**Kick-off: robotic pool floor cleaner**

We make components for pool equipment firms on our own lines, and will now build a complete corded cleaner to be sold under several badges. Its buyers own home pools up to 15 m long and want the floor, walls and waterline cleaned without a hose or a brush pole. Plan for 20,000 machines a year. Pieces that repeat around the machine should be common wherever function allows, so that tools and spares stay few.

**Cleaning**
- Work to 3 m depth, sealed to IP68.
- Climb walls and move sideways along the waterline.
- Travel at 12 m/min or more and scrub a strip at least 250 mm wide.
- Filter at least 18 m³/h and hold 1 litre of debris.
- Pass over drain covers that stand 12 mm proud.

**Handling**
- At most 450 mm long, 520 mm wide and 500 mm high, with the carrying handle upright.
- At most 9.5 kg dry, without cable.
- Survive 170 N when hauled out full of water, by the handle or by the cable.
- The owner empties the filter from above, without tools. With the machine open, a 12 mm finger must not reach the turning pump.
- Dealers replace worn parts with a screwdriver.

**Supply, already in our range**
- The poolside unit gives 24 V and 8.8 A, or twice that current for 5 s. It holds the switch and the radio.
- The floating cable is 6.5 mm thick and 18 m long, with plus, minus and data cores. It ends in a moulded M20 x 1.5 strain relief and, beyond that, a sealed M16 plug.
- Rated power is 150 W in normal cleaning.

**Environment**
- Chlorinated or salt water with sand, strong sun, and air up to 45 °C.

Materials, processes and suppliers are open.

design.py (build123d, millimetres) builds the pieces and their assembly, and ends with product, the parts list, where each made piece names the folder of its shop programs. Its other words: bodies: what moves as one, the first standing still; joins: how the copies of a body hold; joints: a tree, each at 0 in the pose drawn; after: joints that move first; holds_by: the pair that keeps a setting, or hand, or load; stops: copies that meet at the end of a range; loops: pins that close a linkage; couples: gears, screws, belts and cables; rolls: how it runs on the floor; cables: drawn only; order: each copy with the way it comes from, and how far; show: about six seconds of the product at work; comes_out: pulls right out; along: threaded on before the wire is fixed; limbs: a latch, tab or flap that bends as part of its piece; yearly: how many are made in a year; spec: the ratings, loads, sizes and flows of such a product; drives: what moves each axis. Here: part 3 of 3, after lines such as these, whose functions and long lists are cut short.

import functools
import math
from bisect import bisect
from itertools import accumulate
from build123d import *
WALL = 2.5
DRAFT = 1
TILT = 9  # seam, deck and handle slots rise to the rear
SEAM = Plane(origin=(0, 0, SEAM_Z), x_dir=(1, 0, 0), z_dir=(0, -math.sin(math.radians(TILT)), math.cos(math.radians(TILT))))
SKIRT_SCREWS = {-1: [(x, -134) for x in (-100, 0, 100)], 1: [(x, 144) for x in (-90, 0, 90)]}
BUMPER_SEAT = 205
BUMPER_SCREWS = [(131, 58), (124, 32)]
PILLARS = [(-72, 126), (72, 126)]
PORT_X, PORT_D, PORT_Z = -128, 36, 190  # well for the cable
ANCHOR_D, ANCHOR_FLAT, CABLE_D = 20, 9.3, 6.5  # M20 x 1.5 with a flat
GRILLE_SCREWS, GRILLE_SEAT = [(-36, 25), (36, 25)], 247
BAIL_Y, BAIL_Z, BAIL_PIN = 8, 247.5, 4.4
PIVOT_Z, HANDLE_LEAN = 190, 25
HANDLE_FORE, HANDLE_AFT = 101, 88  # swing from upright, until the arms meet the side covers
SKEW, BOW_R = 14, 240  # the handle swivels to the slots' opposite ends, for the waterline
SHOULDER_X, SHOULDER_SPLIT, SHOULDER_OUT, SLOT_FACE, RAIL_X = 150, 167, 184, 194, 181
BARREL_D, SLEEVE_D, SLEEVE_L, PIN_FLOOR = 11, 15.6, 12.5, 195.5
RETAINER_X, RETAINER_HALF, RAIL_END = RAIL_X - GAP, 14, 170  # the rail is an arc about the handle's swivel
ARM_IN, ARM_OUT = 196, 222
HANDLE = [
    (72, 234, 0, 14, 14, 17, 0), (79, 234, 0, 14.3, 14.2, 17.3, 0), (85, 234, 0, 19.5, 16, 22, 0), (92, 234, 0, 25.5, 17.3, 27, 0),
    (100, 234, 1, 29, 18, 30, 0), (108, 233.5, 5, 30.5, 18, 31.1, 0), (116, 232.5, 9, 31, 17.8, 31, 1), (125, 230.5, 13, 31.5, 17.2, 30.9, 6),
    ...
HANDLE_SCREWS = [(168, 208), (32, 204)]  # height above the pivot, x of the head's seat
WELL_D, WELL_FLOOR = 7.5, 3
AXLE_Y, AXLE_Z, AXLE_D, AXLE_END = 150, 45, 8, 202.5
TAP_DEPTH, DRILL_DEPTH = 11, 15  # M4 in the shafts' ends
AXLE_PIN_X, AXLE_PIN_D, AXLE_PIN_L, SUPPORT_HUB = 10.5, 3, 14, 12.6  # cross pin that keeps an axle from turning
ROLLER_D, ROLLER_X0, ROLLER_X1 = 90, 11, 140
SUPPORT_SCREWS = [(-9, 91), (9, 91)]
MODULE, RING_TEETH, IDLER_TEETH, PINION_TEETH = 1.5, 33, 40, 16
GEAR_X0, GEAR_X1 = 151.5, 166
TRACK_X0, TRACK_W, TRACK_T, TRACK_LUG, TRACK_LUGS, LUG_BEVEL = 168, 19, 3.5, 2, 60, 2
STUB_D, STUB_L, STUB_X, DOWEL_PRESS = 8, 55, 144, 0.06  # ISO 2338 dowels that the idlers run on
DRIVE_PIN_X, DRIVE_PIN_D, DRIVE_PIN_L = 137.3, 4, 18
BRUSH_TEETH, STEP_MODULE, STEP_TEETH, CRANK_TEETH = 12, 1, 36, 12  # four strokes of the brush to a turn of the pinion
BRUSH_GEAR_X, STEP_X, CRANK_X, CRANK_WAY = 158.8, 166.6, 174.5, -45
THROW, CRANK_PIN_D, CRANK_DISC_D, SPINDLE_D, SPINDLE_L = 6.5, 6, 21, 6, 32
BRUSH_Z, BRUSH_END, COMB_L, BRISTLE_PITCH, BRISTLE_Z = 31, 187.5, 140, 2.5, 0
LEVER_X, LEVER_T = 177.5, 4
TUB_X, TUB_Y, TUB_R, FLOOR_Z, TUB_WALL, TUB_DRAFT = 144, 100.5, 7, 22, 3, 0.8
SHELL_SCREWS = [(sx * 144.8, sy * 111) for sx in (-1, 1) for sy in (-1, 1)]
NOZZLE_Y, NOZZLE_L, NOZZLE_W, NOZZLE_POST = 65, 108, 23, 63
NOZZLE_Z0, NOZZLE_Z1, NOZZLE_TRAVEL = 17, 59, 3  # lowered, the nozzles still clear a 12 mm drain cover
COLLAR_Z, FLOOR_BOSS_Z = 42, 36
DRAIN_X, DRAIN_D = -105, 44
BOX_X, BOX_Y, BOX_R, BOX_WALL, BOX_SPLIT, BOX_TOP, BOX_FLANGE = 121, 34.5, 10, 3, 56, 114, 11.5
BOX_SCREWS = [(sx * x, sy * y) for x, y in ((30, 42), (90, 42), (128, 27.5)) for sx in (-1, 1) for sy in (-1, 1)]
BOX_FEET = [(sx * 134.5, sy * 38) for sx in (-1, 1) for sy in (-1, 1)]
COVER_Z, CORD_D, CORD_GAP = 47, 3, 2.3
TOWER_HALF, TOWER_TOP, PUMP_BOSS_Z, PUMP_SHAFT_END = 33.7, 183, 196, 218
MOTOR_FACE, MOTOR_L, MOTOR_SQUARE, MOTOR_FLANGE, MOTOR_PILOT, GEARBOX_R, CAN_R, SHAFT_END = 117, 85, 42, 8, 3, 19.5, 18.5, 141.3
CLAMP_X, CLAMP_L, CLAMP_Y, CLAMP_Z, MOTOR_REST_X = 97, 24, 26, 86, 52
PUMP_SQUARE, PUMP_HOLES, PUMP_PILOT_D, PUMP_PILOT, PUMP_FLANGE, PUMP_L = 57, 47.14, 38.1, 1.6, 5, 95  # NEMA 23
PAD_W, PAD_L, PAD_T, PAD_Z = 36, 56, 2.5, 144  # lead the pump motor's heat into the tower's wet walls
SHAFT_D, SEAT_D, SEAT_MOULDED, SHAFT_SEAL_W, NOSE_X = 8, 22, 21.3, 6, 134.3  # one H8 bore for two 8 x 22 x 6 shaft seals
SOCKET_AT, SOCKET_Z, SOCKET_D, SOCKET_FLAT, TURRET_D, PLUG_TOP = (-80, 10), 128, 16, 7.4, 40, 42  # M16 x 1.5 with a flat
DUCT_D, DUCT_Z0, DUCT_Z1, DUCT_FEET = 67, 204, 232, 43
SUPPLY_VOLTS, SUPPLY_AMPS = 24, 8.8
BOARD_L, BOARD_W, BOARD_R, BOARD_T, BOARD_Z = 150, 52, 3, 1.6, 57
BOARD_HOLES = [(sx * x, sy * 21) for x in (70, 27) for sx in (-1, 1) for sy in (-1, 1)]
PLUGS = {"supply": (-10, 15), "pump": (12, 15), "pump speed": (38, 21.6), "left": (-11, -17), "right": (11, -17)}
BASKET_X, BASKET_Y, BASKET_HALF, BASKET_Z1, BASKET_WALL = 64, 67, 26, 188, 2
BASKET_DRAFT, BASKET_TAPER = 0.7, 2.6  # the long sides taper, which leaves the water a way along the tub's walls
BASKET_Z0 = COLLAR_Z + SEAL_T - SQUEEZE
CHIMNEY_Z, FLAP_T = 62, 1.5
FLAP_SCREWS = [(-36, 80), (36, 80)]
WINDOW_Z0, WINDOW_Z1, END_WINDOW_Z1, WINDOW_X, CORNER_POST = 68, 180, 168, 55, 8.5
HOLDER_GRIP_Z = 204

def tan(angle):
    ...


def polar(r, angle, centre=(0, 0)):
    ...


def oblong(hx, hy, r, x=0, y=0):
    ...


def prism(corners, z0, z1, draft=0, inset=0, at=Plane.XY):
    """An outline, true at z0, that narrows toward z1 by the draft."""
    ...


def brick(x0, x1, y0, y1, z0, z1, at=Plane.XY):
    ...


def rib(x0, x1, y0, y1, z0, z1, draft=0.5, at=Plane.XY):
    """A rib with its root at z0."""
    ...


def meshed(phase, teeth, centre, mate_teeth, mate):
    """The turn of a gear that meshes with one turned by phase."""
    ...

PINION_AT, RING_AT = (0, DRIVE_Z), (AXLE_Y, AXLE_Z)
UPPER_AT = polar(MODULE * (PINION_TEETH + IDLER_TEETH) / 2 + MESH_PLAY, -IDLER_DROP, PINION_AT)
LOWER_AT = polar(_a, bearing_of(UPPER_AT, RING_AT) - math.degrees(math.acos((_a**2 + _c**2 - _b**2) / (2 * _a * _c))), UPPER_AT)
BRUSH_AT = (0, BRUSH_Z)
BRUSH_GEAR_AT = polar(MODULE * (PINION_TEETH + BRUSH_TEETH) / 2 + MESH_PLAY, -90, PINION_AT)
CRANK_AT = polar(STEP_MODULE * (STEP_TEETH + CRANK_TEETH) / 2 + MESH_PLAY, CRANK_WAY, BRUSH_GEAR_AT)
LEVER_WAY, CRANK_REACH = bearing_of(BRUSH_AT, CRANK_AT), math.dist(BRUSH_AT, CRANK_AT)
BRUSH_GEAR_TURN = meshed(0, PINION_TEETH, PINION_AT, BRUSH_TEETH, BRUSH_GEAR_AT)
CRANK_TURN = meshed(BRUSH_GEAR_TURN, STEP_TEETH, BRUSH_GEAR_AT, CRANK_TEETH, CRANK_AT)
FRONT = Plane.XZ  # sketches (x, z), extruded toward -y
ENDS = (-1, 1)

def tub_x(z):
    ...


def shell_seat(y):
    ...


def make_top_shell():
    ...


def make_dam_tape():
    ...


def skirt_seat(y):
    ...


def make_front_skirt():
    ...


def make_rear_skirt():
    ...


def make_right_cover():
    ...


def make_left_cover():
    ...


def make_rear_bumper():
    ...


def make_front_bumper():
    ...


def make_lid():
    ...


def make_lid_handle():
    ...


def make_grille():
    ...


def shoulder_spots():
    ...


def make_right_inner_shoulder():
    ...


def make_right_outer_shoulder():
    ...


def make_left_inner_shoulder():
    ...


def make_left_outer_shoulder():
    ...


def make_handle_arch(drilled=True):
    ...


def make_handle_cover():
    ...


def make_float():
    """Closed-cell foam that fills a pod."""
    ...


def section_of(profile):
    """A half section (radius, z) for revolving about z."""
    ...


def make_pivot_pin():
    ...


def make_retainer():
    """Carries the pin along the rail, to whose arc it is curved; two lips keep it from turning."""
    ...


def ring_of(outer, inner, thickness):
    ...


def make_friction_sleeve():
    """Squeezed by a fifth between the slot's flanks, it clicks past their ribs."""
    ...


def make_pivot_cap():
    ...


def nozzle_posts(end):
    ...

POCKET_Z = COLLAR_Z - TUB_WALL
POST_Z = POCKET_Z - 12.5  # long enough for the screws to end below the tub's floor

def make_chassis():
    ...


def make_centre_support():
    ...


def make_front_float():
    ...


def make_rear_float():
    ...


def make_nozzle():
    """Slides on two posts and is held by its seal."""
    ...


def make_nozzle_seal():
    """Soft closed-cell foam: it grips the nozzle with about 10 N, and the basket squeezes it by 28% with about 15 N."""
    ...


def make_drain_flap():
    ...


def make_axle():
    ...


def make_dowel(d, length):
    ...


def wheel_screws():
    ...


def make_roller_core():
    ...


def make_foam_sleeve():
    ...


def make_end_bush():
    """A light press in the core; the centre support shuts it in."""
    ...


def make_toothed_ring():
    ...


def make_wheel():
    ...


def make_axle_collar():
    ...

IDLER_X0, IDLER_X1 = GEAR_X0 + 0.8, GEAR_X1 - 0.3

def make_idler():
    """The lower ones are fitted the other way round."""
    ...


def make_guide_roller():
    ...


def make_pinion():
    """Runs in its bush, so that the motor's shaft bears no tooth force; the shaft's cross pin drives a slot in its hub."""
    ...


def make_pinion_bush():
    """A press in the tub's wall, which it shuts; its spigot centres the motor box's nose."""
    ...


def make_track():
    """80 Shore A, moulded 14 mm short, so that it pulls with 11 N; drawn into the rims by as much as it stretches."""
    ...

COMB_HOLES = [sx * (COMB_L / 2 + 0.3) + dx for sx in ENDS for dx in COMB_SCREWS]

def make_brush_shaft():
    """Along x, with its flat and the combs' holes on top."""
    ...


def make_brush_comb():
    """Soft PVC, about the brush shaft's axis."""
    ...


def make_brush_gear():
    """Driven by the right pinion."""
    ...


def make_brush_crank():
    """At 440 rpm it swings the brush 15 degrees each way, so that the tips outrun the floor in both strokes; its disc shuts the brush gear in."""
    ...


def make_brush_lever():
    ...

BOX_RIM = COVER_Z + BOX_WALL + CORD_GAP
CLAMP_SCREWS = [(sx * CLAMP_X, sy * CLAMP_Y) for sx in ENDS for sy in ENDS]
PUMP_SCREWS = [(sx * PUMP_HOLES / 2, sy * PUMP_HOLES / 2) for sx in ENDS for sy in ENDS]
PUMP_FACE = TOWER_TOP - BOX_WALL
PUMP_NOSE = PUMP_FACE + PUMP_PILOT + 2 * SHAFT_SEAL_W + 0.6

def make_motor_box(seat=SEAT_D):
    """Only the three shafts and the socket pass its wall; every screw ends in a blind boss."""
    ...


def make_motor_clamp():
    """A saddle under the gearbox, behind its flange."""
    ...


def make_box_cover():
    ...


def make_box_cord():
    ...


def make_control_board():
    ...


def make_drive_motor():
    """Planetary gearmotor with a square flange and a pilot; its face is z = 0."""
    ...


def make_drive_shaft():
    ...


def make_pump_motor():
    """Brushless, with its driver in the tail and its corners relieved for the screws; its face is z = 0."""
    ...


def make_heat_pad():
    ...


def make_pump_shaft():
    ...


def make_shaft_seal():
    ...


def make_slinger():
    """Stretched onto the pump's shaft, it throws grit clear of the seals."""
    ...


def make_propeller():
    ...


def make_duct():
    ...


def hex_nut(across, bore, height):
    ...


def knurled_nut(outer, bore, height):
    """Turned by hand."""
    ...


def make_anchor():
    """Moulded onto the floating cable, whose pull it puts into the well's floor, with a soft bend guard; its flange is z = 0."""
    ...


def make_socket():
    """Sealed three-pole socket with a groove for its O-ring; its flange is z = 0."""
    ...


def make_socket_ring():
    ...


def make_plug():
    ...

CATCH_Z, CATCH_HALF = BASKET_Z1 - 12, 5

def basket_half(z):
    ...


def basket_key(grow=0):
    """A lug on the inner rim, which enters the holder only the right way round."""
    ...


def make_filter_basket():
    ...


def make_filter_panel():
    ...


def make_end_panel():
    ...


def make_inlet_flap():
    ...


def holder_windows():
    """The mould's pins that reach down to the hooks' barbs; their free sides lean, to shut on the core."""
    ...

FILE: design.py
def make_filter_holder():
    top, x = BASKET_Z1 + 2.2, BASKET_X + 1.5
    with BuildPart() as part:
        with BuildSketch(Plane.XY.offset(BASKET_Z1)):
            RectangleRounded(2 * BASKET_X + 16, 2 * (BASKET_Y + BASKET_HALF) + 3, 9)
            RectangleRounded(2 * BASKET_X + 1, 2 * (BASKET_Y - BASKET_HALF) - 4, 6, mode=Mode.SUBTRACT)
        extrude(amount=top - BASKET_Z1)
        for end in ENDS:
            plan = oblong(BASKET_X, BASKET_HALF, 5, 0, end * BASKET_Y)
            add(prism(plan, BASKET_Z1, BASKET_Z1 - 4, 2, BASKET_WALL + 0.2) - prism(plan, BASKET_Z1, BASKET_Z1 - 5, -2, BASKET_WALL + 1.8))
            add([rib(-BASKET_X + 3, BASKET_X - 3, end * NOZZLE_Y - 1, end * NOZZLE_Y + 1, top, HOLDER_GRIP_Z, 0.6), rib(end * (x + 2), end * (x + 4), -60, 60, top, top + 7, DRAFT)])  # grips and stiffeners
            for sx in ENDS:
                hook = [(x + 0.15, BASKET_Z1, 0), (x + 2, BASKET_Z1, 0), (x + 1.6, CATCH_Z - 3, 0), (x + 0.2, CATCH_Z - 3, 0), (x - 1.1, CATCH_Z - 0.7, 0), (x - 1.1, CATCH_Z - 0.1, 0), (x, CATCH_Z - 0.1, 0)]
                add(prism([(sx * u, v, r) for u, v, r in hook], -end * BASKET_Y - CATCH_HALF, -end * BASKET_Y + CATCH_HALF, at=FRONT))
        add([*(window - brick(-90, 90, -120, 120, 0, BASKET_Z1) for window in holder_windows()), *(Rot(0, 0, turn) * basket_key(0.4) for turn in (0, 180))], mode=Mode.SUBTRACT)
    return part.part


# ---------------------------------------------------------------- screws


def screw(d, length, head, high, point):
    with BuildPart() as part:
        revolve(section_of([(0, -length), (d * 0.1 if point else d * 0.39, -length), (d / 2, d * (0.8 if point else 0.12) - length), (d / 2, 0), (head / 2, 0), (head / 2, high * 0.5), (head * 0.32, high), (0, high)]), axis=Axis.Z)
        add([brick(-a, a, -b, b, high * 0.35, high) for a, b in ((head * 0.27, d * 0.1), (d * 0.1, head * 0.27))], mode=Mode.SUBTRACT)
    return part.part


def make_tapping_screw(d, length):
    return screw(d, length, round(1.9 * d, 1), 0.83 * d, True)


def make_countersunk_screw(d, length):
    """Its top is z = 0, and its head is 2 d across."""
    with BuildPart() as part:
        revolve(section_of([(0, -length), (d * 0.1, -length), (d / 2, d * 0.8 - length), (d / 2, -d / 2), (d, 0), (0, 0)]), axis=Axis.Z)
        add([brick(-a, a, -b, b, -d * 0.3, 0) for a, b in ((d * 0.5, d * 0.1), (d * 0.1, d * 0.5))], mode=Mode.SUBTRACT)
    return part.part


def make_pan_screw(d, length):
    return screw(d, length, {3: 5.6, 4: 8}[d], {3: 2.4, 4: 3.1}[d], False)


# ---------------------------------------------------------------- places

X, Y, Z = (1, 0, 0), (0, 1, 0), (0, 0, 1)
LEFT, AHEAD, DOWN = (-1, 0, 0), (0, -1, 0), (0, 0, -1)
HOME, HALF_TURN = Location(), Rot(0, 0, 180)
SIDES = [HALF_TURN, HOME]  # left and right, or front and rear
CORNERS = [(sx, end) for sx in ENDS for end in ENDS]
HANDLE_PLACE = Location((0, 0, PIVOT_Z), (-HANDLE_LEAN, 0, 0))
SWIVEL = tuple(SEAM.z_dir)


def across(sx, spot, x=0, turn=0):
    """A piece whose z runs outward on one side, at a spot (y, z)."""
    return Location(Plane(origin=(sx * x, *spot), x_dir=(0, sx, 0), z_dir=(sx, 0, 0))) * Rot(0, 0, turn)


def inward(sx, spot, x):
    return across(-sx, spot, -x)


def upward(spot, z):
    return Pos(*spot, z)


def downward(spot, z):
    return Pos(*spot, z) * Rot(180, 0, 0)


def at_end(end, spot):
    return end * spot[0], spot[1]


def tooth_turns(hand):
    """Turns of the upper idler, lower idler and ring that put one train in mesh."""
    turn, out = 0, []
    train = [(PINION_TEETH, PINION_AT), (IDLER_TEETH, at_end(hand, UPPER_AT)), (IDLER_TEETH, at_end(hand, LOWER_AT)), (RING_TEETH, at_end(hand, RING_AT))]
    for (teeth, centre), (mate_teeth, mate) in zip(train, train[1:]):
        out.append(turn := meshed(turn, teeth, centre, mate_teeth, mate))
    return out


def panel_place(way):
    z = (WINDOW_Z0 + WINDOW_Z1) / 2
    y = BASKET_Y + way * (basket_half(z)[1] - BASKET_WALL)
    return Location(Plane(origin=(0, y, z), x_dir=X, z_dir=(0, -way, tan(BASKET_TAPER))))


def end_panel_place(sx):
    z = (WINDOW_Z0 + END_WINDOW_Z1) / 2
    return Location(Plane(origin=(sx * (basket_half(z)[0] - BASKET_WALL), BASKET_Y, z), x_dir=(0, -sx, 0), z_dir=(-sx, 0, tan(BASKET_DRAFT))))


def cross_pin(x, spot, length):
    return Pos(x, spot[0], spot[1] - length / 2)


ROLLERS = [across(sx, at_end(end, RING_AT), turn=tooth_turns(sx * end)[2]) for sx, end in CORNERS]
SHAFTS = [*(across(sx, PINION_AT, MOTOR_FACE + MOTOR_PILOT) for sx in ENDS), Pos(0, 0, PUMP_FACE + PUMP_PILOT)]
IDLER_WAYS = [HOME, Pos(0, 0, IDLER_X0 + IDLER_X1) * Rot(180, 0, 0)]
PIVOTS = [Location((0, 0, PIVOT_Z), (TILT, 0, 0)) * across(sx, (0, 0)) for sx in ENDS]

if __name__ == "__main__":
    front_bumper, rear_bumper, handle_cover, pod_float = make_front_bumper(), make_rear_bumper(), make_handle_cover(), make_float()
    pivot_pin, retainer, friction_sleeve, pivot_cap = make_pivot_pin(), make_retainer(), make_friction_sleeve(), make_pivot_cap()
    support, nozzle, nozzle_seal, drain_flap, axle = make_centre_support(), make_nozzle(), make_nozzle_seal(), make_drain_flap(), make_axle()
    core, sleeve, end_bush, ring, wheel, collar = make_roller_core(), make_foam_sleeve(), make_end_bush(), make_toothed_ring(), make_wheel(), make_axle_collar()
    idler, guide, pinion, track, comb = make_idler(), make_guide_roller(), make_pinion(), make_track(), make_brush_comb()
    drive_motor, drive_shaft, motor_clamp, heat_pad, seal, pinion_bush = make_drive_motor(), make_drive_shaft(), make_motor_clamp(), make_heat_pad(), make_shaft_seal(), make_pinion_bush()
    stub, spindle, drive_pin, axle_pin = (make_dowel(*size) for size in ((STUB_D, STUB_L), (SPINDLE_D, SPINDLE_L), (DRIVE_PIN_D, DRIVE_PIN_L), (AXLE_PIN_D, AXLE_PIN_L)))
    basket, panel, end_panel, inlet_flap, washer = make_filter_basket(), make_filter_panel(), make_end_panel(), make_inlet_flap(), ring_of(12, 4.3, 1)
    s29, s35, s35_16, s35_19, s35_32 = make_tapping_screw(2.9, 9.5), make_tapping_screw(3.5, 13), make_countersunk_screw(3.5, 16), make_tapping_screw(3.5, 19), make_tapping_screw(3.5, 32)
    s42, s42_30, s42_60 = make_tapping_screw(4.2, 16), make_tapping_screw(4.2, 30), make_tapping_screw(4.2, 60)
    m3, m4, spring_washer = make_pan_screw(3, 8), make_pan_screw(4, 10), ring_of(9, 4.3, 1)
    assembly = Compound(children=[
        HOME * make_chassis(),  # Chassis-1
        HOME * make_top_shell(),  # Top shell-1
        HOME * make_dam_tape(),  # Dam tape-1
        HOME * make_front_skirt(),  # Front skirt-1
        HOME * make_rear_skirt(),  # Rear skirt-1
        HOME * make_left_cover(),  # Left side cover-1
        HOME * make_right_cover(),  # Right side cover-1
        *[place * front_bumper for place in SIDES],  # Bumper A
        *[place * rear_bumper for place in SIDES],  # Bumper B
        HOME * make_left_inner_shoulder(),  # Left inner shoulder-1
        HOME * make_left_outer_shoulder(),  # Left outer shoulder-1
        HOME * make_right_inner_shoulder(),  # Right inner shoulder-1
        HOME * make_right_outer_shoulder(),  # Right outer shoulder-1
        HOME * make_lid(),  # Lid-1
        HOME * make_lid_handle(),  # Lid handle-1
        HOME * make_grille(),  # Outlet grille-1
        HANDLE_PLACE * make_handle_arch(),  # Handle arch-1
        *[HANDLE_PLACE * place * handle_cover for place in SIDES],  # Handle cover
        *[HANDLE_PLACE * place * pod_float for place in SIDES],  # Float
        *[place * pivot_pin for place in PIVOTS],  # Pivot pin
        *[place * retainer for place in PIVOTS],  # Retainer
        *[place * Pos(0, 0, RETAINER_X + 0.2) * friction_sleeve for place in PIVOTS],  # Friction sleeve
        *[place * pivot_cap for place in PIVOTS],  # Pivot cap
        HOME * make_front_float(),  # Front float-1
        HOME * make_rear_float(),  # Rear float-1
        *[place * support for place in SIDES],  # Centre support
        *[place * nozzle for place in SIDES],  # Nozzle
        *[place * Pos(0, NOZZLE_Y, COLLAR_Z) * nozzle_seal for place in SIDES],  # Nozzle seal
        *[place * Pos(DRAIN_X, NOZZLE_Y, FLOOR_Z - FLAP_T) * drain_flap for place in SIDES],  # Drain flap
        *[across(1, at_end(end, RING_AT)) * axle for end in ENDS],  # Axle
        *[cross_pin(AXLE_PIN_X, at_end(end, RING_AT), AXLE_PIN_L) * axle_pin for end in ENDS],  # Axle pin
        *[place * core for place in ROLLERS],  # Roller core
        *[place * Pos(0, 0, ROLLER_X0) * sleeve for place in ROLLERS],  # Foam sleeve
        *[place * end_bush for place in ROLLERS],  # End bush
        *[place * ring for place in ROLLERS],  # Toothed ring
        *[place * wheel for place in ROLLERS],  # Wheel
        *[place * collar for place in ROLLERS],  # Axle collar
        *[across(sx, at_end(end, spot), STUB_X) * stub for spot in (UPPER_AT, LOWER_AT) for sx, end in CORNERS],  # Idler pin
        *[across(sx, at_end(end, spot), turn=tooth_turns(sx * end)[k]) * IDLER_WAYS[k] * idler for k, spot in enumerate((UPPER_AT, LOWER_AT)) for sx, end in CORNERS],  # Idler
        *[across(sx, at_end(end, UPPER_AT)) * guide for sx, end in CORNERS],  # Guide roller
        *[across(sx, PINION_AT) * pinion for sx in ENDS],  # Pinion
        *[across(sx, PINION_AT) * pinion_bush for sx in ENDS],  # Pinion bush
        *[across(sx, (0, 0), TRACK_X0) * track for sx in ENDS],  # Track
        downward((0, 0), BRUSH_Z) * make_brush_shaft(),  # Brush shaft-1
        *[Pos(sx * (COMB_L / 2 + 0.3), 0, BRUSH_Z) * comb for sx in ENDS],  # Brush comb
        *[across(1, spot, STUB_X) * spindle for spot in (BRUSH_GEAR_AT, CRANK_AT)],  # Spindle
        across(1, BRUSH_GEAR_AT, turn=BRUSH_GEAR_TURN) * make_brush_gear(),  # Brush gear-1
        across(1, CRANK_AT, turn=CRANK_TURN) * make_brush_crank(),  # Brush crank-1
        across(1, BRUSH_AT) * make_brush_lever(),  # Brush lever-1
        HOME * make_motor_box(),  # Motor box-1
        HOME * make_box_cover(),  # Box cover-1
        Pos(0, 0, BOX_RIM - CORD_GAP / 2) * make_box_cord(),  # Box O-ring-1
        Pos(0, 0, BOARD_Z) * make_control_board(),  # Control board-1
        *[across(sx, PINION_AT, MOTOR_FACE) * drive_motor for sx in ENDS],  # Drive motor
        *[across(sx, PINION_AT, MOTOR_FACE) * drive_shaft for sx in ENDS],  # Drive shaft
        *[cross_pin(sx * DRIVE_PIN_X, PINION_AT, DRIVE_PIN_L) * drive_pin for sx in ENDS],  # Drive pin
        *[place * motor_clamp for place in SIDES],  # Motor clamp
        Pos(0, 0, PUMP_FACE) * make_pump_motor(),  # Pump motor-1
        Pos(0, 0, PUMP_FACE) * make_pump_shaft(),  # Pump shaft-1
        *[Rot(0, 0, turn) * across(1, (0, PAD_Z), PUMP_SQUARE / 2) * heat_pad for turn in range(0, 360, 90)],  # Heat pad
        *[place * Pos(0, 0, k * SHAFT_SEAL_W) * seal for place in SHAFTS for k in (0, 1)],  # Shaft seal
        Pos(0, 0, PUMP_NOSE + 0.5) * make_slinger(),  # Slinger-1
        HOME * make_propeller(),  # Propeller-1
        HOME * make_duct(),  # Outlet duct-1
        upward(SOCKET_AT, SOCKET_Z) * make_socket(),  # Cable socket-1
        upward(SOCKET_AT, SOCKET_Z + 0.75) * make_socket_ring(),  # Socket O-ring-1
        upward(SOCKET_AT, SOCKET_Z - BOX_WALL - 5) * hex_nut(22, SOCKET_D, 5),  # Socket nut-1
        upward(SOCKET_AT, SOCKET_Z) * make_plug(),  # Cable plug-1
        upward((PORT_X, 0), PORT_Z) * make_anchor(),  # Cable anchor-1
        upward((PORT_X, 0), PORT_Z - WALL - 6) * knurled_nut(26, ANCHOR_D, 6),  # Anchor nut-1
        HOME * make_filter_holder(),  # Filter holder-1
        *[place * basket for place in SIDES],  # Filter basket
        *[place * panel_place(way) * panel for place in SIDES for way in ENDS],  # Filter panel
        *[place * end_panel_place(sx) * end_panel for place in SIDES for sx in ENDS],  # End panel
        *[place * Pos(0, 0, CHIMNEY_Z) * inlet_flap for place in SIDES],  # Inlet flap
        *[across(sx, at_end(end, spot), BUMPER_SEAT + 2) * s29 for sx, end in CORNERS for spot in BUMPER_SCREWS],  # Bumper screw
        *[upward(spot, GRILLE_SEAT + 2) * s29 for spot in GRILLE_SCREWS],  # Grille screw
        *[place * upward(spot, CHIMNEY_Z + FLAP_T) * s29 for place in SIDES for spot in FLAP_SCREWS],  # Flap screw
        *[upward(spot, BOARD_Z + BOARD_T) * s29 for spot in BOARD_HOLES],  # Board screw
        *[upward((x, y), skirt_seat(y) + 3) * s35 for end in ENDS for x, y in SKIRT_SCREWS[end]],  # Skirt screw

        *[downward(spot, POST_Z) * washer for end in ENDS for spot in nozzle_posts(end)],  # Nozzle washer
        *[downward(spot, POST_Z - 1) * s35 for end in ENDS for spot in nozzle_posts(end)],  # Nozzle screw
        *[downward((x, end * y), FLOOR_Z - WALL) * s35 for end in ENDS for x, y in SUPPORT_SCREWS],  # Support screw
        *[downward((end * DRAIN_X, end * NOZZLE_Y), FLOOR_Z - FLAP_T) * s35 for end in ENDS],  # Drain screw
        *[upward((sx * DUCT_FEET, 0), TOWER_TOP + WALL) * s35 for sx in ENDS],  # Duct screw
        *[downward(spot, BOX_SPLIT - WALL) * s35 for spot in BOX_SCREWS],  # Box screw
        *[downward(spot, CLAMP_Z - BOX_WALL) * s35_19 for spot in CLAMP_SCREWS],  # Clamp screw
        *[downward(spot, PUMP_FACE - PUMP_FLANGE) * s42 for spot in PUMP_SCREWS],  # Pump screw
        *[HANDLE_PLACE * inward(sx, (0, z), seat + WELL_D / 2 - 3.5) * s35_16 for sx in ENDS for z, seat in HANDLE_SCREWS],  # Handle screw
        *[place * upward(spot, GEAR_X1 + WALL) * s35_32 for place in ROLLERS for spot in wheel_screws()],  # Wheel screw
        *[downward((x, y), shell_seat(y) - 7) * s42 for x, y in SHELL_SCREWS],  # Shell screw
        *[upward(spot, BOX_SPLIT + BOX_WALL) * s42 for spot in BOX_FEET],  # Block screw
        *[place * Pos(0, 0, PIN_FLOOR + 3) * s42 for place in PIVOTS],  # Pivot screw
        *[inward(sx, spot, SHOULDER_X) * s42_30 for sx in ENDS for spot in shoulder_spots()],  # Shoulder screw
        *[inward(sx, (y, z), tub_x(z - 2) - TUB_WALL) * s42_60 for sx in ENDS for y, z in PILLARS],  # Cover screw
        *[across(sx, at_end(end, RING_AT), BUMPER_SEAT) * spring_washer for sx, end in CORNERS],  # Spring washer
        *[across(sx, at_end(end, RING_AT), BUMPER_SEAT + 1) * m4 for sx, end in CORNERS],  # Axle screw
        across(1, BRUSH_AT, BRUSH_END + 0.2) * washer,  # Lever washer-1
        across(1, BRUSH_AT, BRUSH_END + 1.2) * m4,  # Lever screw-1
        *[downward((x, 0), BRUSH_Z - SHAFT_D / 2 - 2.2) * m3 for x in COMB_HOLES],  # Comb screw
        Pos(0, 0, PUMP_SHAFT_END + 2.5) * m3,  # Propeller screw-1
    ])

# ---------------------------------------------------------------- product

WHITE, TURQUOISE, GREY, DARK, BLACK = "#d7dbe4 plastic", "#0e8cb8 plastic", "#7f838a plastic", "#55585e plastic", "#222326 plastic"
POM, EPDM, A4 = "acetal (POM)", "rubber EPDM", "stainless steel 316"


def copies(name, count, first=1):
    return [f"{name}-{k}" for k in range(first, first + count)]


def made(material, finish, *names, **more):
    return {name: {"folder": name.lower().replace(" ", "_"), "material": material, "finish": finish, **more} for name in names}


def fastener(standard, *names):
    return {name: {"bought": standard, "material": A4, "finish": "stainless steel"} for name in names}


def thread(male, d, pitch, start, end):
    return {"male": male, "d": d, "pitch": pitch, "from": start, "to": end}


def put(names, way=Z, travel=40):
    return {"put": [names] if isinstance(names, str) else names, "from": way, "travel": travel}


def out(sx):
    return sx, 0, 0


def hinge(name, at, axis=X, **more):
    return {"name": name, "type": "hinge", "on": "frame", "moves": name, "at": at, "axis": axis, **more}


def mesh(follows, drive, ratio, *between):
    return {"follows": follows, "drive": drive, "ratio": ratio, "between": between}


HAND = {-1: "left", 1: "right"}
END = {-1: "front", 1: "rear"}
NUMBERED = list(enumerate(CORNERS, 1))
PAIR = list(enumerate(ENDS, 1))
GEARMOTOR = "planetary gear motor 24 V DC 20 W, 50:1, 110 rpm, 1.5 N m at 1.3 A, with ball bearings, Hall encoder, suppression capacitors and a hard-chromed, cross-drilled shaft"
PUMP_MOTOR = "brushless DC motor NEMA 23 x 95, 24 V 90 W, 2800 rpm, 0.3 N m at 4.4 A, with a hard-chromed shaft and a built-in driver with 5.8 A limit and thermal cut-out"
SLOT_PIECES = {sx: f"{HAND[sx].title()} outer shoulder-1" for sx in ENDS}


def station(sx, end, what):
    return f"{HAND[sx]} {END[end]} {what}"


def corner_bumper(sx, end):
    return f"Bumper {'B' if sx == end else 'A'}-{1 if sx < 0 else 2}"


MOTOR_BLOCK = [
    {"put": ["Motor box-1"]},
    put("Socket O-ring-1"), put("Cable socket-1"), put("Socket nut-1", DOWN, 80),
    *(step for k, sx in PAIR for step in (
        {"put": [f"Drive motor-{k}", f"Drive shaft-{k}"], "path": [[-sx * 25, 0, 0], [0, 0, -70]]}, put(f"Motor clamp-{k}", DOWN, 50), put(copies("Clamp screw", 2, 2 * k - 1), DOWN, 60))),
    {"group": "pump motor", "steps": [{"put": ["Pump motor-1", "Pump shaft-1"]}, *(put(f"Heat pad-{k}", way, 10) for k, way in enumerate((X, Y, LEFT, AHEAD), 1))]},
    put("@pump motor", DOWN, 175), put(copies("Pump screw", 4), DOWN, 145),
    *(put(f"Shaft seal-{2 * k + n}", way, 45) for k, way in enumerate((LEFT, X, Z)) for n in (1, 2)), put("Slinger-1"), put(copies("Drive pin", 2), Z, 20),
    {"group": "box cover", "steps": [{"put": ["Box cover-1"]}, put("Control board-1"), put(copies("Board screw", len(BOARD_HOLES))), put("Box O-ring-1")]},
    put("@box cover", DOWN), put(copies("Box screw", len(BOX_SCREWS)), DOWN, 20),
    put("Propeller-1"), put("Propeller screw-1"), put("Outlet duct-1", Z, 55), put(copies("Duct screw", 2), Z, 65),
]
ORDER = [
    {"put": ["Chassis-1"]},
    *(put([f"Idler pin-{k + n}" for k, (side, _) in NUMBERED if side == sx for n in (0, 4)], out(sx), 60) for sx in ENDS), put(copies("Spindle", 2), X, 60),
    put(copies("Drain flap", 2), DOWN), put(copies("Drain screw", 2), DOWN),
    put(copies("Nozzle seal", 2), Z, 170), put(copies("Nozzle", 2), DOWN, 55), put(copies("Nozzle washer", 4), DOWN), put(copies("Nozzle screw", 4), DOWN),
    put("Brush shaft-1", X, 350), put(copies("Brush comb", 2), DOWN), put(copies("Comb screw", 4), DOWN),
    put(["Front float-1", "Rear float-1"], DOWN, 180), put(copies("Centre support", 2), DOWN, 100), put(copies("Support screw", 4), DOWN),
    *(step for k, sx in PAIR for step in (
        {"group": f"{HAND[sx]} shoulder", "steps": [{"put": [f"Retainer-{k}"]}, put(f"Friction sleeve-{k}", out(sx)), put(SLOT_PIECES[sx], out(sx)), put(f"{HAND[sx].title()} inner shoulder-1", out(-sx))]},
        put(f"@{HAND[sx]} shoulder", Z, 70), put(copies("Shoulder screw", 2, 2 * k - 1), out(-sx)))),
    put("Front skirt-1", Z, 110), put("Rear skirt-1", Z, 130), put(copies("Skirt screw", 6)),
    {"group": "motor block", "steps": MOTOR_BLOCK}, put("@motor block", Z, 190), put(copies("Block screw", 4), Z, 170),
    *(step for k, sx in PAIR for step in (put(f"Pinion bush-{k}", out(sx), 70), put(f"Pinion-{k}", out(sx), 70))),
    *(step for k, end in PAIR for step in ({"group": f"{END[end]} axle", "steps": [{"put": [f"Axle-{k}"]}, put(f"Axle pin-{k}", Z, 20)]}, put(f"@{END[end]} axle", X, 410))),
    *(step for k, (sx, end) in NUMBERED for step in (
        {"group": f"roller {k}", "steps": [{"put": [f"Roller core-{k}"]}, put(f"Foam sleeve-{k}", out(sx), 145), put(f"End bush-{k}", out(-sx)), put(f"Toothed ring-{k}", out(sx))]},
        put(f"@roller {k}", out(sx), 210), put(f"Idler-{k}", out(sx), 60), put(f"Idler-{k + 4}", out(sx), 60), put(f"Wheel-{k}", out(sx)), put(copies("Wheel screw", 3, 3 * k - 2), out(sx), 70),
        put(f"Guide roller-{k}", out(sx)), put(f"Axle collar-{k}", out(sx), 20))),
    put("Brush gear-1", X, 50), put("Brush crank-1", X, 50), put("Brush lever-1", X), put("Lever washer-1", X), put("Lever screw-1", X),
    {"put": copies("Track", 2), "in_place": "opened"},  # endless, and stretched over the wheels' flanges
    *(step for k, sx in reversed(PAIR) for step in (put(f"{HAND[sx].title()} side cover-1", out(sx), 70), put(copies("Cover screw", 2, 2 * k - 1), out(-sx), 65), put(copies("Spring washer", 2, 2 * k - 1), out(sx)), put(copies("Axle screw", 2, 2 * k - 1), out(sx)))),
    *(step for k, (sx, end) in NUMBERED for step in (put(corner_bumper(sx, end), out(sx)), put(copies("Bumper screw", 2, 2 * k - 1), out(sx), 25))),
    put("Dam tape-1", Z, 80), put("Cable plug-1", Z, 80),
    {"group": "shell", "steps": [{"put": ["Top shell-1"]}, put("Cable anchor-1", Z, 60), put("Anchor nut-1", DOWN)]},  # the plug passes the anchor's hole and nut first
    put("@shell", Z, 100), put(copies("Shell screw", 4), DOWN, 200),
    {"group": "filter", "steps": [{"put": ["Filter holder-1"]}, *(step for k, _ in PAIR for step in (
        {"group": f"basket {k}", "steps": [{"put": [f"Filter basket-{k}"]}, put(f"Inlet flap-{k}", Z, 140), put(copies("Flap screw", 2, 2 * k - 1), Z, 140), put(copies("Filter panel", 2, 2 * k - 1), Z, 130), put(copies("End panel", 2, 2 * k - 1), Z, 130)]},
        put(f"@basket {k}", DOWN)))]},
    put("@filter", Z, 230), put("Lid-1", Z, 70),
    {**put("Lid handle-1"), "turn": {"at": (0, BAIL_Y, BAIL_Z), "axis": LEFT, "angle": 90}},
    put("Outlet grille-1"), put(copies("Grille screw", 2)),
    {"group": "handle", "steps": [{"put": ["Handle arch-1"]}, *(step for k, sx in PAIR for step in (put(f"Float-{k}", out(sx), 110), put(f"Handle cover-{k}", out(sx), 130), put(copies("Handle screw", 2, 2 * k - 1), out(-sx))))]},
    put("@handle", Z, 110),
    *(step for k, sx in PAIR for step in (put(f"Pivot pin-{k}", out(sx), 60), put(f"Pivot screw-{k}", out(sx), 60), put(f"Pivot cap-{k}", out(sx), 20))),
]
HANDLE_SWING = [HANDLE_LEAN - HANDLE_AFT, HANDLE_LEAN + HANDLE_FORE]
LID_OFF = {"handle": 100, "lid handle": 90}
PLUG_Z = BOARD_Z + BOARD_T + 11
FLAP_ROOT, FLAP_OPEN = FLAP_SCREWS[0][1] - 4, 50


def wire(d, colour, *points):
    return {"d": d, "finish": f"{colour} rubber", "through": [["frame", *point] for point in points]}


def pin(plug, dx):
    return (PLUGS[plug][0] + dx, PLUGS[plug][1], PLUG_Z), DOWN


def service_loop(sx, y):
    """Slack beside a drive motor, so that the leads are plugged in with the box's cover off."""
    return [((sx * x, y, z), way) for x, z, way in ((62, 100, out(sx)), (73, 89, DOWN), (62, 78, out(-sx)), (34, 78, out(-sx)))]


def pump_lead(y, z):
    """From the pump motor's tail to the same slack."""
    return [((2, y, PUMP_FACE - PUMP_L), DOWN), ((12, y, z), X), ((30, y, z), X), ((50, y, 96), (0.75, 0, 0.65)), *service_loop(1, y)[:3]]


product = {
    "name": "Underwater pool cleaning robot",
    "yearly": 20000,
    "pieces": {
        **made("ASA", WHITE, "Top shell", "Front skirt", "Rear skirt", "Left side cover", "Right side cover", "Left inner shoulder", "Left outer shoulder", "Right inner shoulder", "Right outer shoulder", "Handle arch"),
        **made("ASA", TURQUOISE, "Lid", "Lid handle", "Outlet grille", "Handle cover"),
        **made("ASA", DARK, "Chassis", "Outlet duct"),
        **made("ASA", GREY, "Roller core"),
        **made("TPU", GREY, "Bumper A", "Bumper B"),
        **made(POM, TURQUOISE, "Pivot cap"),
        **made(POM, BLACK, "Pivot pin", "Retainer"),
        **made(POM, GREY, "End bush", "Toothed ring", "Wheel"),
        **made(POM, DARK, "Centre support", "Axle collar", "Idler", "Guide roller", "Pinion", "Brush gear", "Brush crank", "Brush lever"),
        **made("HDPE", WHITE, "Pinion bush"),
        **made("PP", DARK, "Nozzle"),
        **made("PP", WHITE, "Filter holder", "Filter basket"),
        **made("PP-GF30", BLACK, "Motor box", "Box cover", "Motor clamp", "Propeller"),
        **made("PVC", DARK, "Brush comb"),
        **made("foam", "#5c5f64 foam", "Foam sleeve"),  # PVA
        **made("foam", "white foam", "Float", "Front float", "Rear float"),  # closed-cell polystyrene
        **made("foam", "black foam", "Nozzle seal"),  # closed-cell EPDM, self-adhesive
        **made("fabric", "white fabric", "Filter panel", "End panel"),  # PP, welded to the basket all round
        **made(EPDM, "#7f838a rubber", "Track"),
        **made(EPDM, "black rubber", "Friction sleeve", "Drain flap", "Inlet flap", "Slinger"),
        **made("silicone", "grey rubber", "Heat pad"),  # gap filler, 2 W/m K, self-adhesive on one side and faced with glass cloth on the other
        **made(A4, "stainless steel", "Axle", threads=[thread(False, 4, 0.7, (0, 0, s * AXLE_END), (0, 0, s * (AXLE_END - TAP_DEPTH))) for s in ENDS]),
        **made(A4, "stainless steel", "Brush shaft"),
        **made("FR4", "green plastic", "Control board"),  # varnished
        "Drive motor": {"bought": GEARMOTOR, "material": "steel", "finish": "zinc steel", "grams": 540},
        "Drive shaft": {"bought": GEARMOTOR, "material": A4, "finish": "stainless steel", "grams": 17},
        "Pump motor": {"bought": PUMP_MOTOR, "material": "steel", "finish": "zinc steel", "grams": 1000},
        "Pump shaft": {"bought": PUMP_MOTOR, "material": A4, "finish": "stainless steel", "grams": 35, "threads": [thread(False, 3, 0.5, (0, 0, PUMP_SHAFT_END - PUMP_FACE), (0, 0, PUMP_SHAFT_END - PUMP_FACE - 8))]},
        "Shaft seal": {"bought": "twin-lip shaft seal 8 x 22 x 6, NBR, with stainless spring", "material": "rubber NBR", "finish": "black rubber", "grams": 3},
        "Box O-ring": {"bought": "O-ring 186 x 3, EPDM", "material": EPDM, "finish": "black rubber", "grams": 5},
        "Socket O-ring": {"bought": "ORING 17x2", "material": EPDM, "finish": "black rubber"},
        "Dam tape": {"bought": "self-adhesive closed-cell EPDM foam tape 4 x 3", "material": "foam", "finish": "black foam", "grams": 2},
        "Cable socket": {"bought": "keyed panel socket M16, 3 poles, 10 A, IP68, with potted leads", "material": "PA6", "finish": "black plastic", "grams": 12,
                         "threads": [thread(True, SOCKET_D, 1.5, (0, 0, 0), (0, 0, -12)), thread(True, SOCKET_D, 1.5, (0, 0, 3.5), (0, 0, 13))]},
        "Cable plug": {"bought": "keyed cable plug M16, 3 poles, 10 A, IP68, moulded on the floating cable", "material": "PA6", "finish": "black plastic", "grams": 12, "threads": [thread(False, SOCKET_D, 1.5, (0, 0, 4.5), (0, 0, 13))]},
        "Cable anchor": {"bought": "strain relief M20 x 1.5 with bend guard, 300 N, moulded on the floating cable", "material": "PA6", "finish": "grey plastic", "grams": 8, "threads": [thread(True, ANCHOR_D, 1.5, (0, 0, 0), (0, 0, -12))]},
        "Anchor nut": {"bought": "knurled hand nut M20 x 1.5, 26 mm wide", "material": "PA6", "finish": "black plastic", "grams": 1, "threads": [thread(False, ANCHOR_D, 1.5, (0, 0, 0), (0, 0, 6))]},
        "Socket nut": {"bought": "lock nut M16 x 1.5 for panel sockets", "material": "PA6", "finish": "black plastic", "grams": 2, "threads": [thread(False, SOCKET_D, 1.5, (0, 0, 0), (0, 0, 5))]},
        **fastener(f"ISO2338 {STUB_D}x{STUB_L}", "Idler pin"),
        **fastener(f"ISO2338 {SPINDLE_D}x{SPINDLE_L}", "Spindle"),
        **fastener(f"ISO2338 {DRIVE_PIN_D}x{DRIVE_PIN_L}", "Drive pin"),
        **fastener(f"ISO2338 {AXLE_PIN_D}x{AXLE_PIN_L}", "Axle pin"),
        **fastener("large washer ISO 7093 M4", "Nozzle washer", "Lever washer"),
        **fastener("conical spring washer DIN 6796 M4", "Spring washer"),
        **fastener("TAPPING 2.9x9.5", "Bumper screw", "Grille screw", "Flap screw", "Board screw"),
        **fastener("TAPPING 3.5x13", "Skirt screw", "Nozzle screw", "Support screw", "Drain screw", "Duct screw", "Box screw"),
        "Handle screw": {"bought": "countersunk thread-forming screw 3.5 x 16, A4", "material": A4, "finish": "stainless steel", "grams": 1, "threads": [thread(True, 3.5, -1.3, (0, 0, -1.75), (0, 0, -16))]},
        **fastener("TAPPING 3.5x19", "Clamp screw"),
        **fastener("TAPPING 3.5x32", "Wheel screw"),
        **fastener("TAPPING 4.2x16", "Shell screw", "Block screw", "Pivot screw", "Pump screw"),
        **fastener("TAPPING 4.2x30", "Shoulder screw"),
        **fastener("TAPPING 4.2x60", "Cover screw"),
        **fastener("ISO7045 M4x10 with nylon locking patch", "Axle screw", "Lever screw"),
        **fastener("ISO7045 M3x8 with nylon locking patch", "Comb screw", "Propeller screw"),
    },
    "bodies": {
        "frame": ["Chassis-1"],
        "handle": ["Handle arch-1", *copies("Handle screw", 4), *copies("Handle cover", 2), *copies("Float", 2)],
        **{f"{HAND[sx]} slider": [f"{name}-{k}" for name in ("Retainer", "Friction sleeve", "Pivot pin", "Pivot cap", "Pivot screw")] for k, sx in PAIR},
        "lid": ["Lid-1", "Outlet grille-1", *copies("Grille screw", 2)],
        "lid handle": ["Lid handle-1"],
        "filter": ["Filter holder-1", *copies("Filter basket", 2), *copies("Filter panel", 4), *copies("End panel", 4), *copies("Inlet flap", 2), *copies("Flap screw", 4)],
        "pump": ["Pump shaft-1", "Propeller-1", "Propeller screw-1", "Slinger-1"],
        "brush gear": ["Brush gear-1"],
        "brush crank": ["Brush crank-1"],
        "brush": ["Brush shaft-1", *copies("Brush comb", 2), *copies("Comb screw", 4), "Brush lever-1", "Lever washer-1", "Lever screw-1"],
        **{f"{END[end]} nozzle": [f"Nozzle-{k}"] for k, end in PAIR},
        **{f"{HAND[sx]} shaft": [f"Drive shaft-{k}", f"Drive pin-{k}"] for k, sx in PAIR},
        **{f"{HAND[sx]} pinion": [f"Pinion-{k}"] for k, sx in PAIR},
        **{station(*c, "roller"): [*(f"{name}-{k}" for name in ("Roller core", "Foam sleeve", "End bush", "Toothed ring", "Wheel")), *copies("Wheel screw", 3, 3 * k - 2)] for k, c in NUMBERED},
        **{station(*c, "upper idler"): [f"Idler-{k}"] for k, c in NUMBERED},
        **{station(*c, "lower idler"): [f"Idler-{k + 4}"] for k, c in NUMBERED},
        **{station(*c, "guide"): [f"Guide roller-{k}"] for k, c in NUMBERED},
    },
    "joins": [
        *([f"Foam sleeve-{k}", f"Roller core-{k}", "glue"] for k, _ in NUMBERED),
        *([f"End bush-{k}", f"Roller core-{k}", "press"] for k, _ in NUMBERED),
        *([seal, "Motor box-1", "press"] for seal in copies("Shaft seal", 6)),
        *([pressed, "Chassis-1", "press"] for pressed in (*copies("Idler pin", 8), *copies("Spindle", 2), *copies("Pinion bush", 2))),
        *([f"{name} pin-{k}", f"{shaft}-{k}", "press"] for name, shaft in (("Drive", "Drive shaft"), ("Axle", "Axle")) for k, _ in PAIR),
        *([pad, "Pump motor-1", "glue"] for pad in copies("Heat pad", 4)),
        ["Slinger-1", "Pump shaft-1", "press"],
        ["Dam tape-1", "Chassis-1", "glue"],
        *([f"Float-{k}", "Handle arch-1", "glue"] for k, _ in PAIR),
        *([f"Pivot cap-{k}", f"Pivot pin-{k}", "snap"] for k, _ in PAIR),
        *([f"Nozzle seal-{k}", "Chassis-1", "glue"] for k, _ in PAIR),
        *([f"Filter basket-{k}", "Filter holder-1", "snap"] for k, _ in PAIR),
        *([f"{name}-{k}", f"Filter basket-{(k + 1) // 2}", "weld"] for name in ("Filter panel", "End panel") for k in (1, 2, 3, 4)),
    ],
    "joints": [
        *(hinge(station(sx, end, "roller"), (sx * ROLLER_X1, *at_end(end, RING_AT))) for sx, end in CORNERS),
        *(hinge(station(sx, end, what), (sx * x, *at_end(end, spot))) for what, spot, x in (("upper idler", UPPER_AT, 159), ("lower idler", LOWER_AT, 159), ("guide", UPPER_AT, 177)) for sx, end in CORNERS),
        *(hinge(f"{HAND[sx]} {what}", (sx * x, *PINION_AT)) for what, x in (("pinion", TUB_X), ("shaft", MOTOR_FACE)) for sx in ENDS),
        hinge("pump", (0, 0, TOWER_TOP), DOWN),  # the right-handed propeller lifts the water when it turns clockwise, seen from above
        hinge("brush", (0, *BRUSH_AT)), hinge("brush gear", (STEP_X, *BRUSH_GEAR_AT)), hinge("brush crank", (STEP_X, *CRANK_AT)),
        # The sliders run on arcs about one axis, so the handle swivels askew for the waterline without strain, and lifting doesn't shift it
        *(hinge(f"{HAND[sx]} slider", (0, 0, PIVOT_Z), SWIVEL, range=[-SKEW, SKEW], holds_by=[f"Friction sleeve-{k}", SLOT_PIECES[sx]]) for k, sx in PAIR),
        {**hinge("handle", (ARM_IN, 0, PIVOT_Z), range=HANDLE_SWING, holds_by="posed"), "on": "right slider"},  # swings freely; under water its floats raise it
        {"name": "lid", "type": "slide", "on": "frame", "moves": "lid", "at": (0, 0, DUCT_Z1), "axis": Z, "range": [0, 250], "comes_out": True, "holds_by": "hand", "after": LID_OFF},  # lifted off by hand; shut, its handle's hooks hold it
        {**hinge("lid handle", (0, BAIL_Y, BAIL_Z), LEFT, range=[0, 110], holds_by="hand"), "on": "lid"},  # shut, the hooks' noses lie past centre
        {"name": "filter", "type": "slide", "on": "frame", "moves": "filter", "at": (0, 0, BASKET_Z0), "axis": Z, "range": [0, 225], "comes_out": True, "holds_by": "hand", "after": {**LID_OFF, "lid": 250}},
        *({"name": f"{END[end]} nozzle", "type": "slide", "on": "frame", "moves": f"{END[end]} nozzle", "at": (0, end * NOZZLE_Y, POCKET_Z), "axis": Z, "range": [-NOZZLE_TRAVEL, 0],
           "holds_by": [f"Nozzle seal-{k}", f"Nozzle-{k}"]} for k, end in PAIR),
    ],
    "stops": [
        *({"joint": f"{HAND[sx]} slider", "at": s * SKEW, "between": [f"Friction sleeve-{k}", SLOT_PIECES[sx]]} for k, sx in PAIR for s in ENDS),
        *({"joint": "handle", "at": at, "between": ["Handle arch-1", "Right side cover-1"]} for at in HANDLE_SWING),
        *({"joint": f"{END[end]} nozzle", "at": at, "between": [f"Nozzle-{k}", stop]} for k, end in PAIR for at, stop in ((0, "Chassis-1"), (-NOZZLE_TRAVEL, f"Nozzle washer-{2 * k}"))),
        *({"joint": "lid handle", "at": at, "between": ["Lid handle-1", "Lid-1"]} for at in (0, 110)),
        {"joint": "lid", "at": 0, "between": ["Lid-1", "Outlet duct-1"]},
        {"joint": "filter", "at": 0, "between": ["Filter basket-1", "Nozzle seal-1"]},
    ],
    "couples": [
        *(couple for k, (sx, end) in NUMBERED if end > 0 for couple in (
            mesh(station(sx, 1, "lower idler"), station(sx, 1, "roller"), -RING_TEETH / IDLER_TEETH, f"Idler-{k + 4}", f"Toothed ring-{k}"),
            mesh(station(sx, 1, "upper idler"), station(sx, 1, "lower idler"), -1, f"Idler-{k}", f"Idler-{k + 4}"),
            mesh(f"{HAND[sx]} pinion", station(sx, 1, "upper idler"), -IDLER_TEETH / PINION_TEETH, f"Pinion-{k // 2}", f"Idler-{k}"),
            mesh(station(sx, -1, "upper idler"), f"{HAND[sx]} pinion", -PINION_TEETH / IDLER_TEETH, f"Idler-{k - 1}", f"Pinion-{k // 2}"),
            mesh(station(sx, -1, "lower idler"), station(sx, -1, "upper idler"), -1, f"Idler-{k + 3}", f"Idler-{k - 1}"),
            mesh(station(sx, -1, "roller"), station(sx, -1, "lower idler"), -IDLER_TEETH / RING_TEETH, f"Toothed ring-{k - 1}", f"Idler-{k + 3}"))),
        *({"follows": station(*c, "guide"), "drive": station(*c, "roller"), "between": [f"Guide roller-{k}", f"Wheel-{k}"], "belt": f"Track-{(k + 1) // 2}"} for k, c in NUMBERED),
        *(mesh(f"{HAND[sx]} shaft", f"{HAND[sx]} pinion", 1, f"Drive pin-{k}", f"Pinion-{k}") for k, sx in PAIR),
        mesh("brush gear", "right pinion", -PINION_TEETH / BRUSH_TEETH, "Brush gear-1", "Pinion-2"),
        mesh("brush crank", "brush gear", -STEP_TEETH / CRANK_TEETH, "Brush crank-1", "Brush gear-1"),
    ],
    "loops": [{"between": ["brush", "brush crank"], "type": "slot", "along": (0, *polar(1, LEVER_WAY)), "at": (LEVER_X + LEVER_T / 2, *polar(THROW, LEVER_WAY, CRANK_AT)), "axis": X},
              {"between": ["handle", "left slider"], "at": (-ARM_IN, 0, PIVOT_Z), "axis": X}],
    "limbs": [{"name": f"{END[end]} flap", "of": f"Inlet flap-{k}", "box": [[-BASKET_X, 45, -1], [BASKET_X, FLAP_ROOT, 3]], "at": (0, end * FLAP_ROOT, CHIMNEY_Z + FLAP_T), "axis": out(-end), "range": [0, FLAP_OPEN]} for k, end in PAIR],
    "drives": [
        *({"joint": station(sx, 1, "roller"), "by": [f"Drive motor-{k}", f"Drive shaft-{k}"], "rated": 2.5, "peak": 4.2, "speed": 320} for k, sx in PAIR),
        {"joint": "pump", "by": ["Pump motor-1", "Pump shaft-1"], "rated": 0.3, "peak": 0.4, "speed": 16800},
    ],
    "rolls": {"along": AHEAD, "wheels": [[station(*c, "roller"), f"Foam sleeve-{k}"] for k, c in NUMBERED]},
    # Supply: 24 V, 8.8 A (twice that for 5 s) from the poolside unit, which holds the switch and the radio, through cable, plug and socket (plus, minus, data) to J1 and a fast 8 A fuse.
    # 24 V rail, 7.1 A at the rated torques and 9.7 A at all three limits: pump motor, 4.4 A (5.8 A limit), with its own driver, fed from J2 over a shunt, its speed set and read through J6;
    # each drive motor, 1.3 A (1.94 A limit, which is 2.4 N m at the pinion), by bridge U4 or U5 and the lead from J3 or J4.
    # 5 V rail from U1, and 3.3 V rail, 20 mA, from U2: controller, gyroscope, the sensor that stops the robot if the box gets damp or hot, and the motors' Hall encoders through J3 and J4.
    "cables": [
        # The floating cable's end, with slack between anchor and plug
        wire(CABLE_D, "blue", ((PORT_X, 0, PORT_Z + 18), DOWN), ((PORT_X, 0, PORT_Z - 12), DOWN), ((PORT_X, 0, 156), DOWN), ((-106, 29, 127), (0.6, 0.8, 0)), ((-84, 58, 156), Z), ((-84, 58, 170), Z), ((-82, 34, 194), (0.08, -1, 0)), ((*SOCKET_AT, SOCKET_Z + PLUG_TOP), DOWN)),
        *(wire(2.4, colour, ((*polar(3, a, SOCKET_AT), SOCKET_Z - 12), DOWN), ((-70, 22 + k, 103 - 2 * k), (0.7, 0.4, -0.6)), ((-52, 25 + 2.5 * k, 88), (0.75, 0, -0.65)), ((-30, 23 + 2.5 * k, 80), X), pin("supply", -4 * k))
          for k, a, colour in ((1, 150, "red"), (0, 30, "black"), (-1, 270, "yellow"))),
        *(wire(2.4, colour, *pump_lead(y, 76), ((30, y - 3, 80), LEFT), pin("pump", dx)) for y, dx, colour in ((23.5, -2, "red"), (26, 2, "black"))),
        wire(2.4, "grey", *pump_lead(28.5, 76), ((50, 26, 78), (-1, -0.35, 0)), pin("pump speed", 0)),  # two cores
        *(wire(d, colour, ((sx * (MOTOR_FACE - MOTOR_L + dx_out), -15, 97), (sx * 0.6, -0.8, 0)), ((sx * 54, lane, 100), out(sx)), *service_loop(sx, lane), pin(HAND[sx], sx * dx))
          for sx in ENDS for d, colour, dx_out, lane, dx in ((1.6, "red", 7.5, -22.5, 6.25), (1.6, "black", 5.5, -24.5, 3.75), (3, "grey", 2.5, -27.5, -2.5))),  # two cores and the encoder's lead
    ],
    "order": ORDER,
    "show": [
        {"move": {"roll": 250, "pump": 1440, "front flap": FLAP_OPEN, "rear flap": FLAP_OPEN, "front nozzle": -NOZZLE_TRAVEL, "rear nozzle": -NOZZLE_TRAVEL}, "seconds": 1.8, "steady": True},
        {"move": {"roll": 0, "pump": 2880, "right slider": SKEW, "handle": -30}, "seconds": 1.8, "steady": True},
        {"move": {**LID_OFF, "right slider": 0, "front flap": 0, "rear flap": 0, "front nozzle": 0, "rear nozzle": 0}, "seconds": 1.2},
        {"move": {"lid": 250}, "seconds": 0.7},
        {"move": {"filter": 200}, "seconds": 0.7},
        {"move": {"filter": 0}, "seconds": 0.5},
        {"move": {"lid": 0}, "seconds": 0.5},
        {"move": {"handle": 0, "lid handle": 0}, "seconds": 0.8},
    ],
    "spec": {"grams": 8500, "volts": SUPPLY_VOLTS, "watts": 150, "ip": 68, "depth_m": 3, "use": "wet, outdoor", "ambient": 45,
             "flows": [{"of": "water", "bar": 0.09, "in": (0, end * NOZZLE_Y, FLOOR_Z - 2), "out": (20, 0, DUCT_Z1 + 8), "open": {f"{END[end]} flap": FLAP_OPEN}, "bore": 12} for end in ENDS],
             "loads": [{"on": "Handle arch-1", "newtons": 170, "way": Z, "at": tuple((HANDLE_PLACE * Pos(0, 0, HANDLE[0][1])).position)},  # lifted out of the pool full of water
                       {"on": "Cable anchor-1", "newtons": 170, "way": Z, "at": (PORT_X, 0, PORT_Z + 3)}]},  # or hauled up by its cable
}
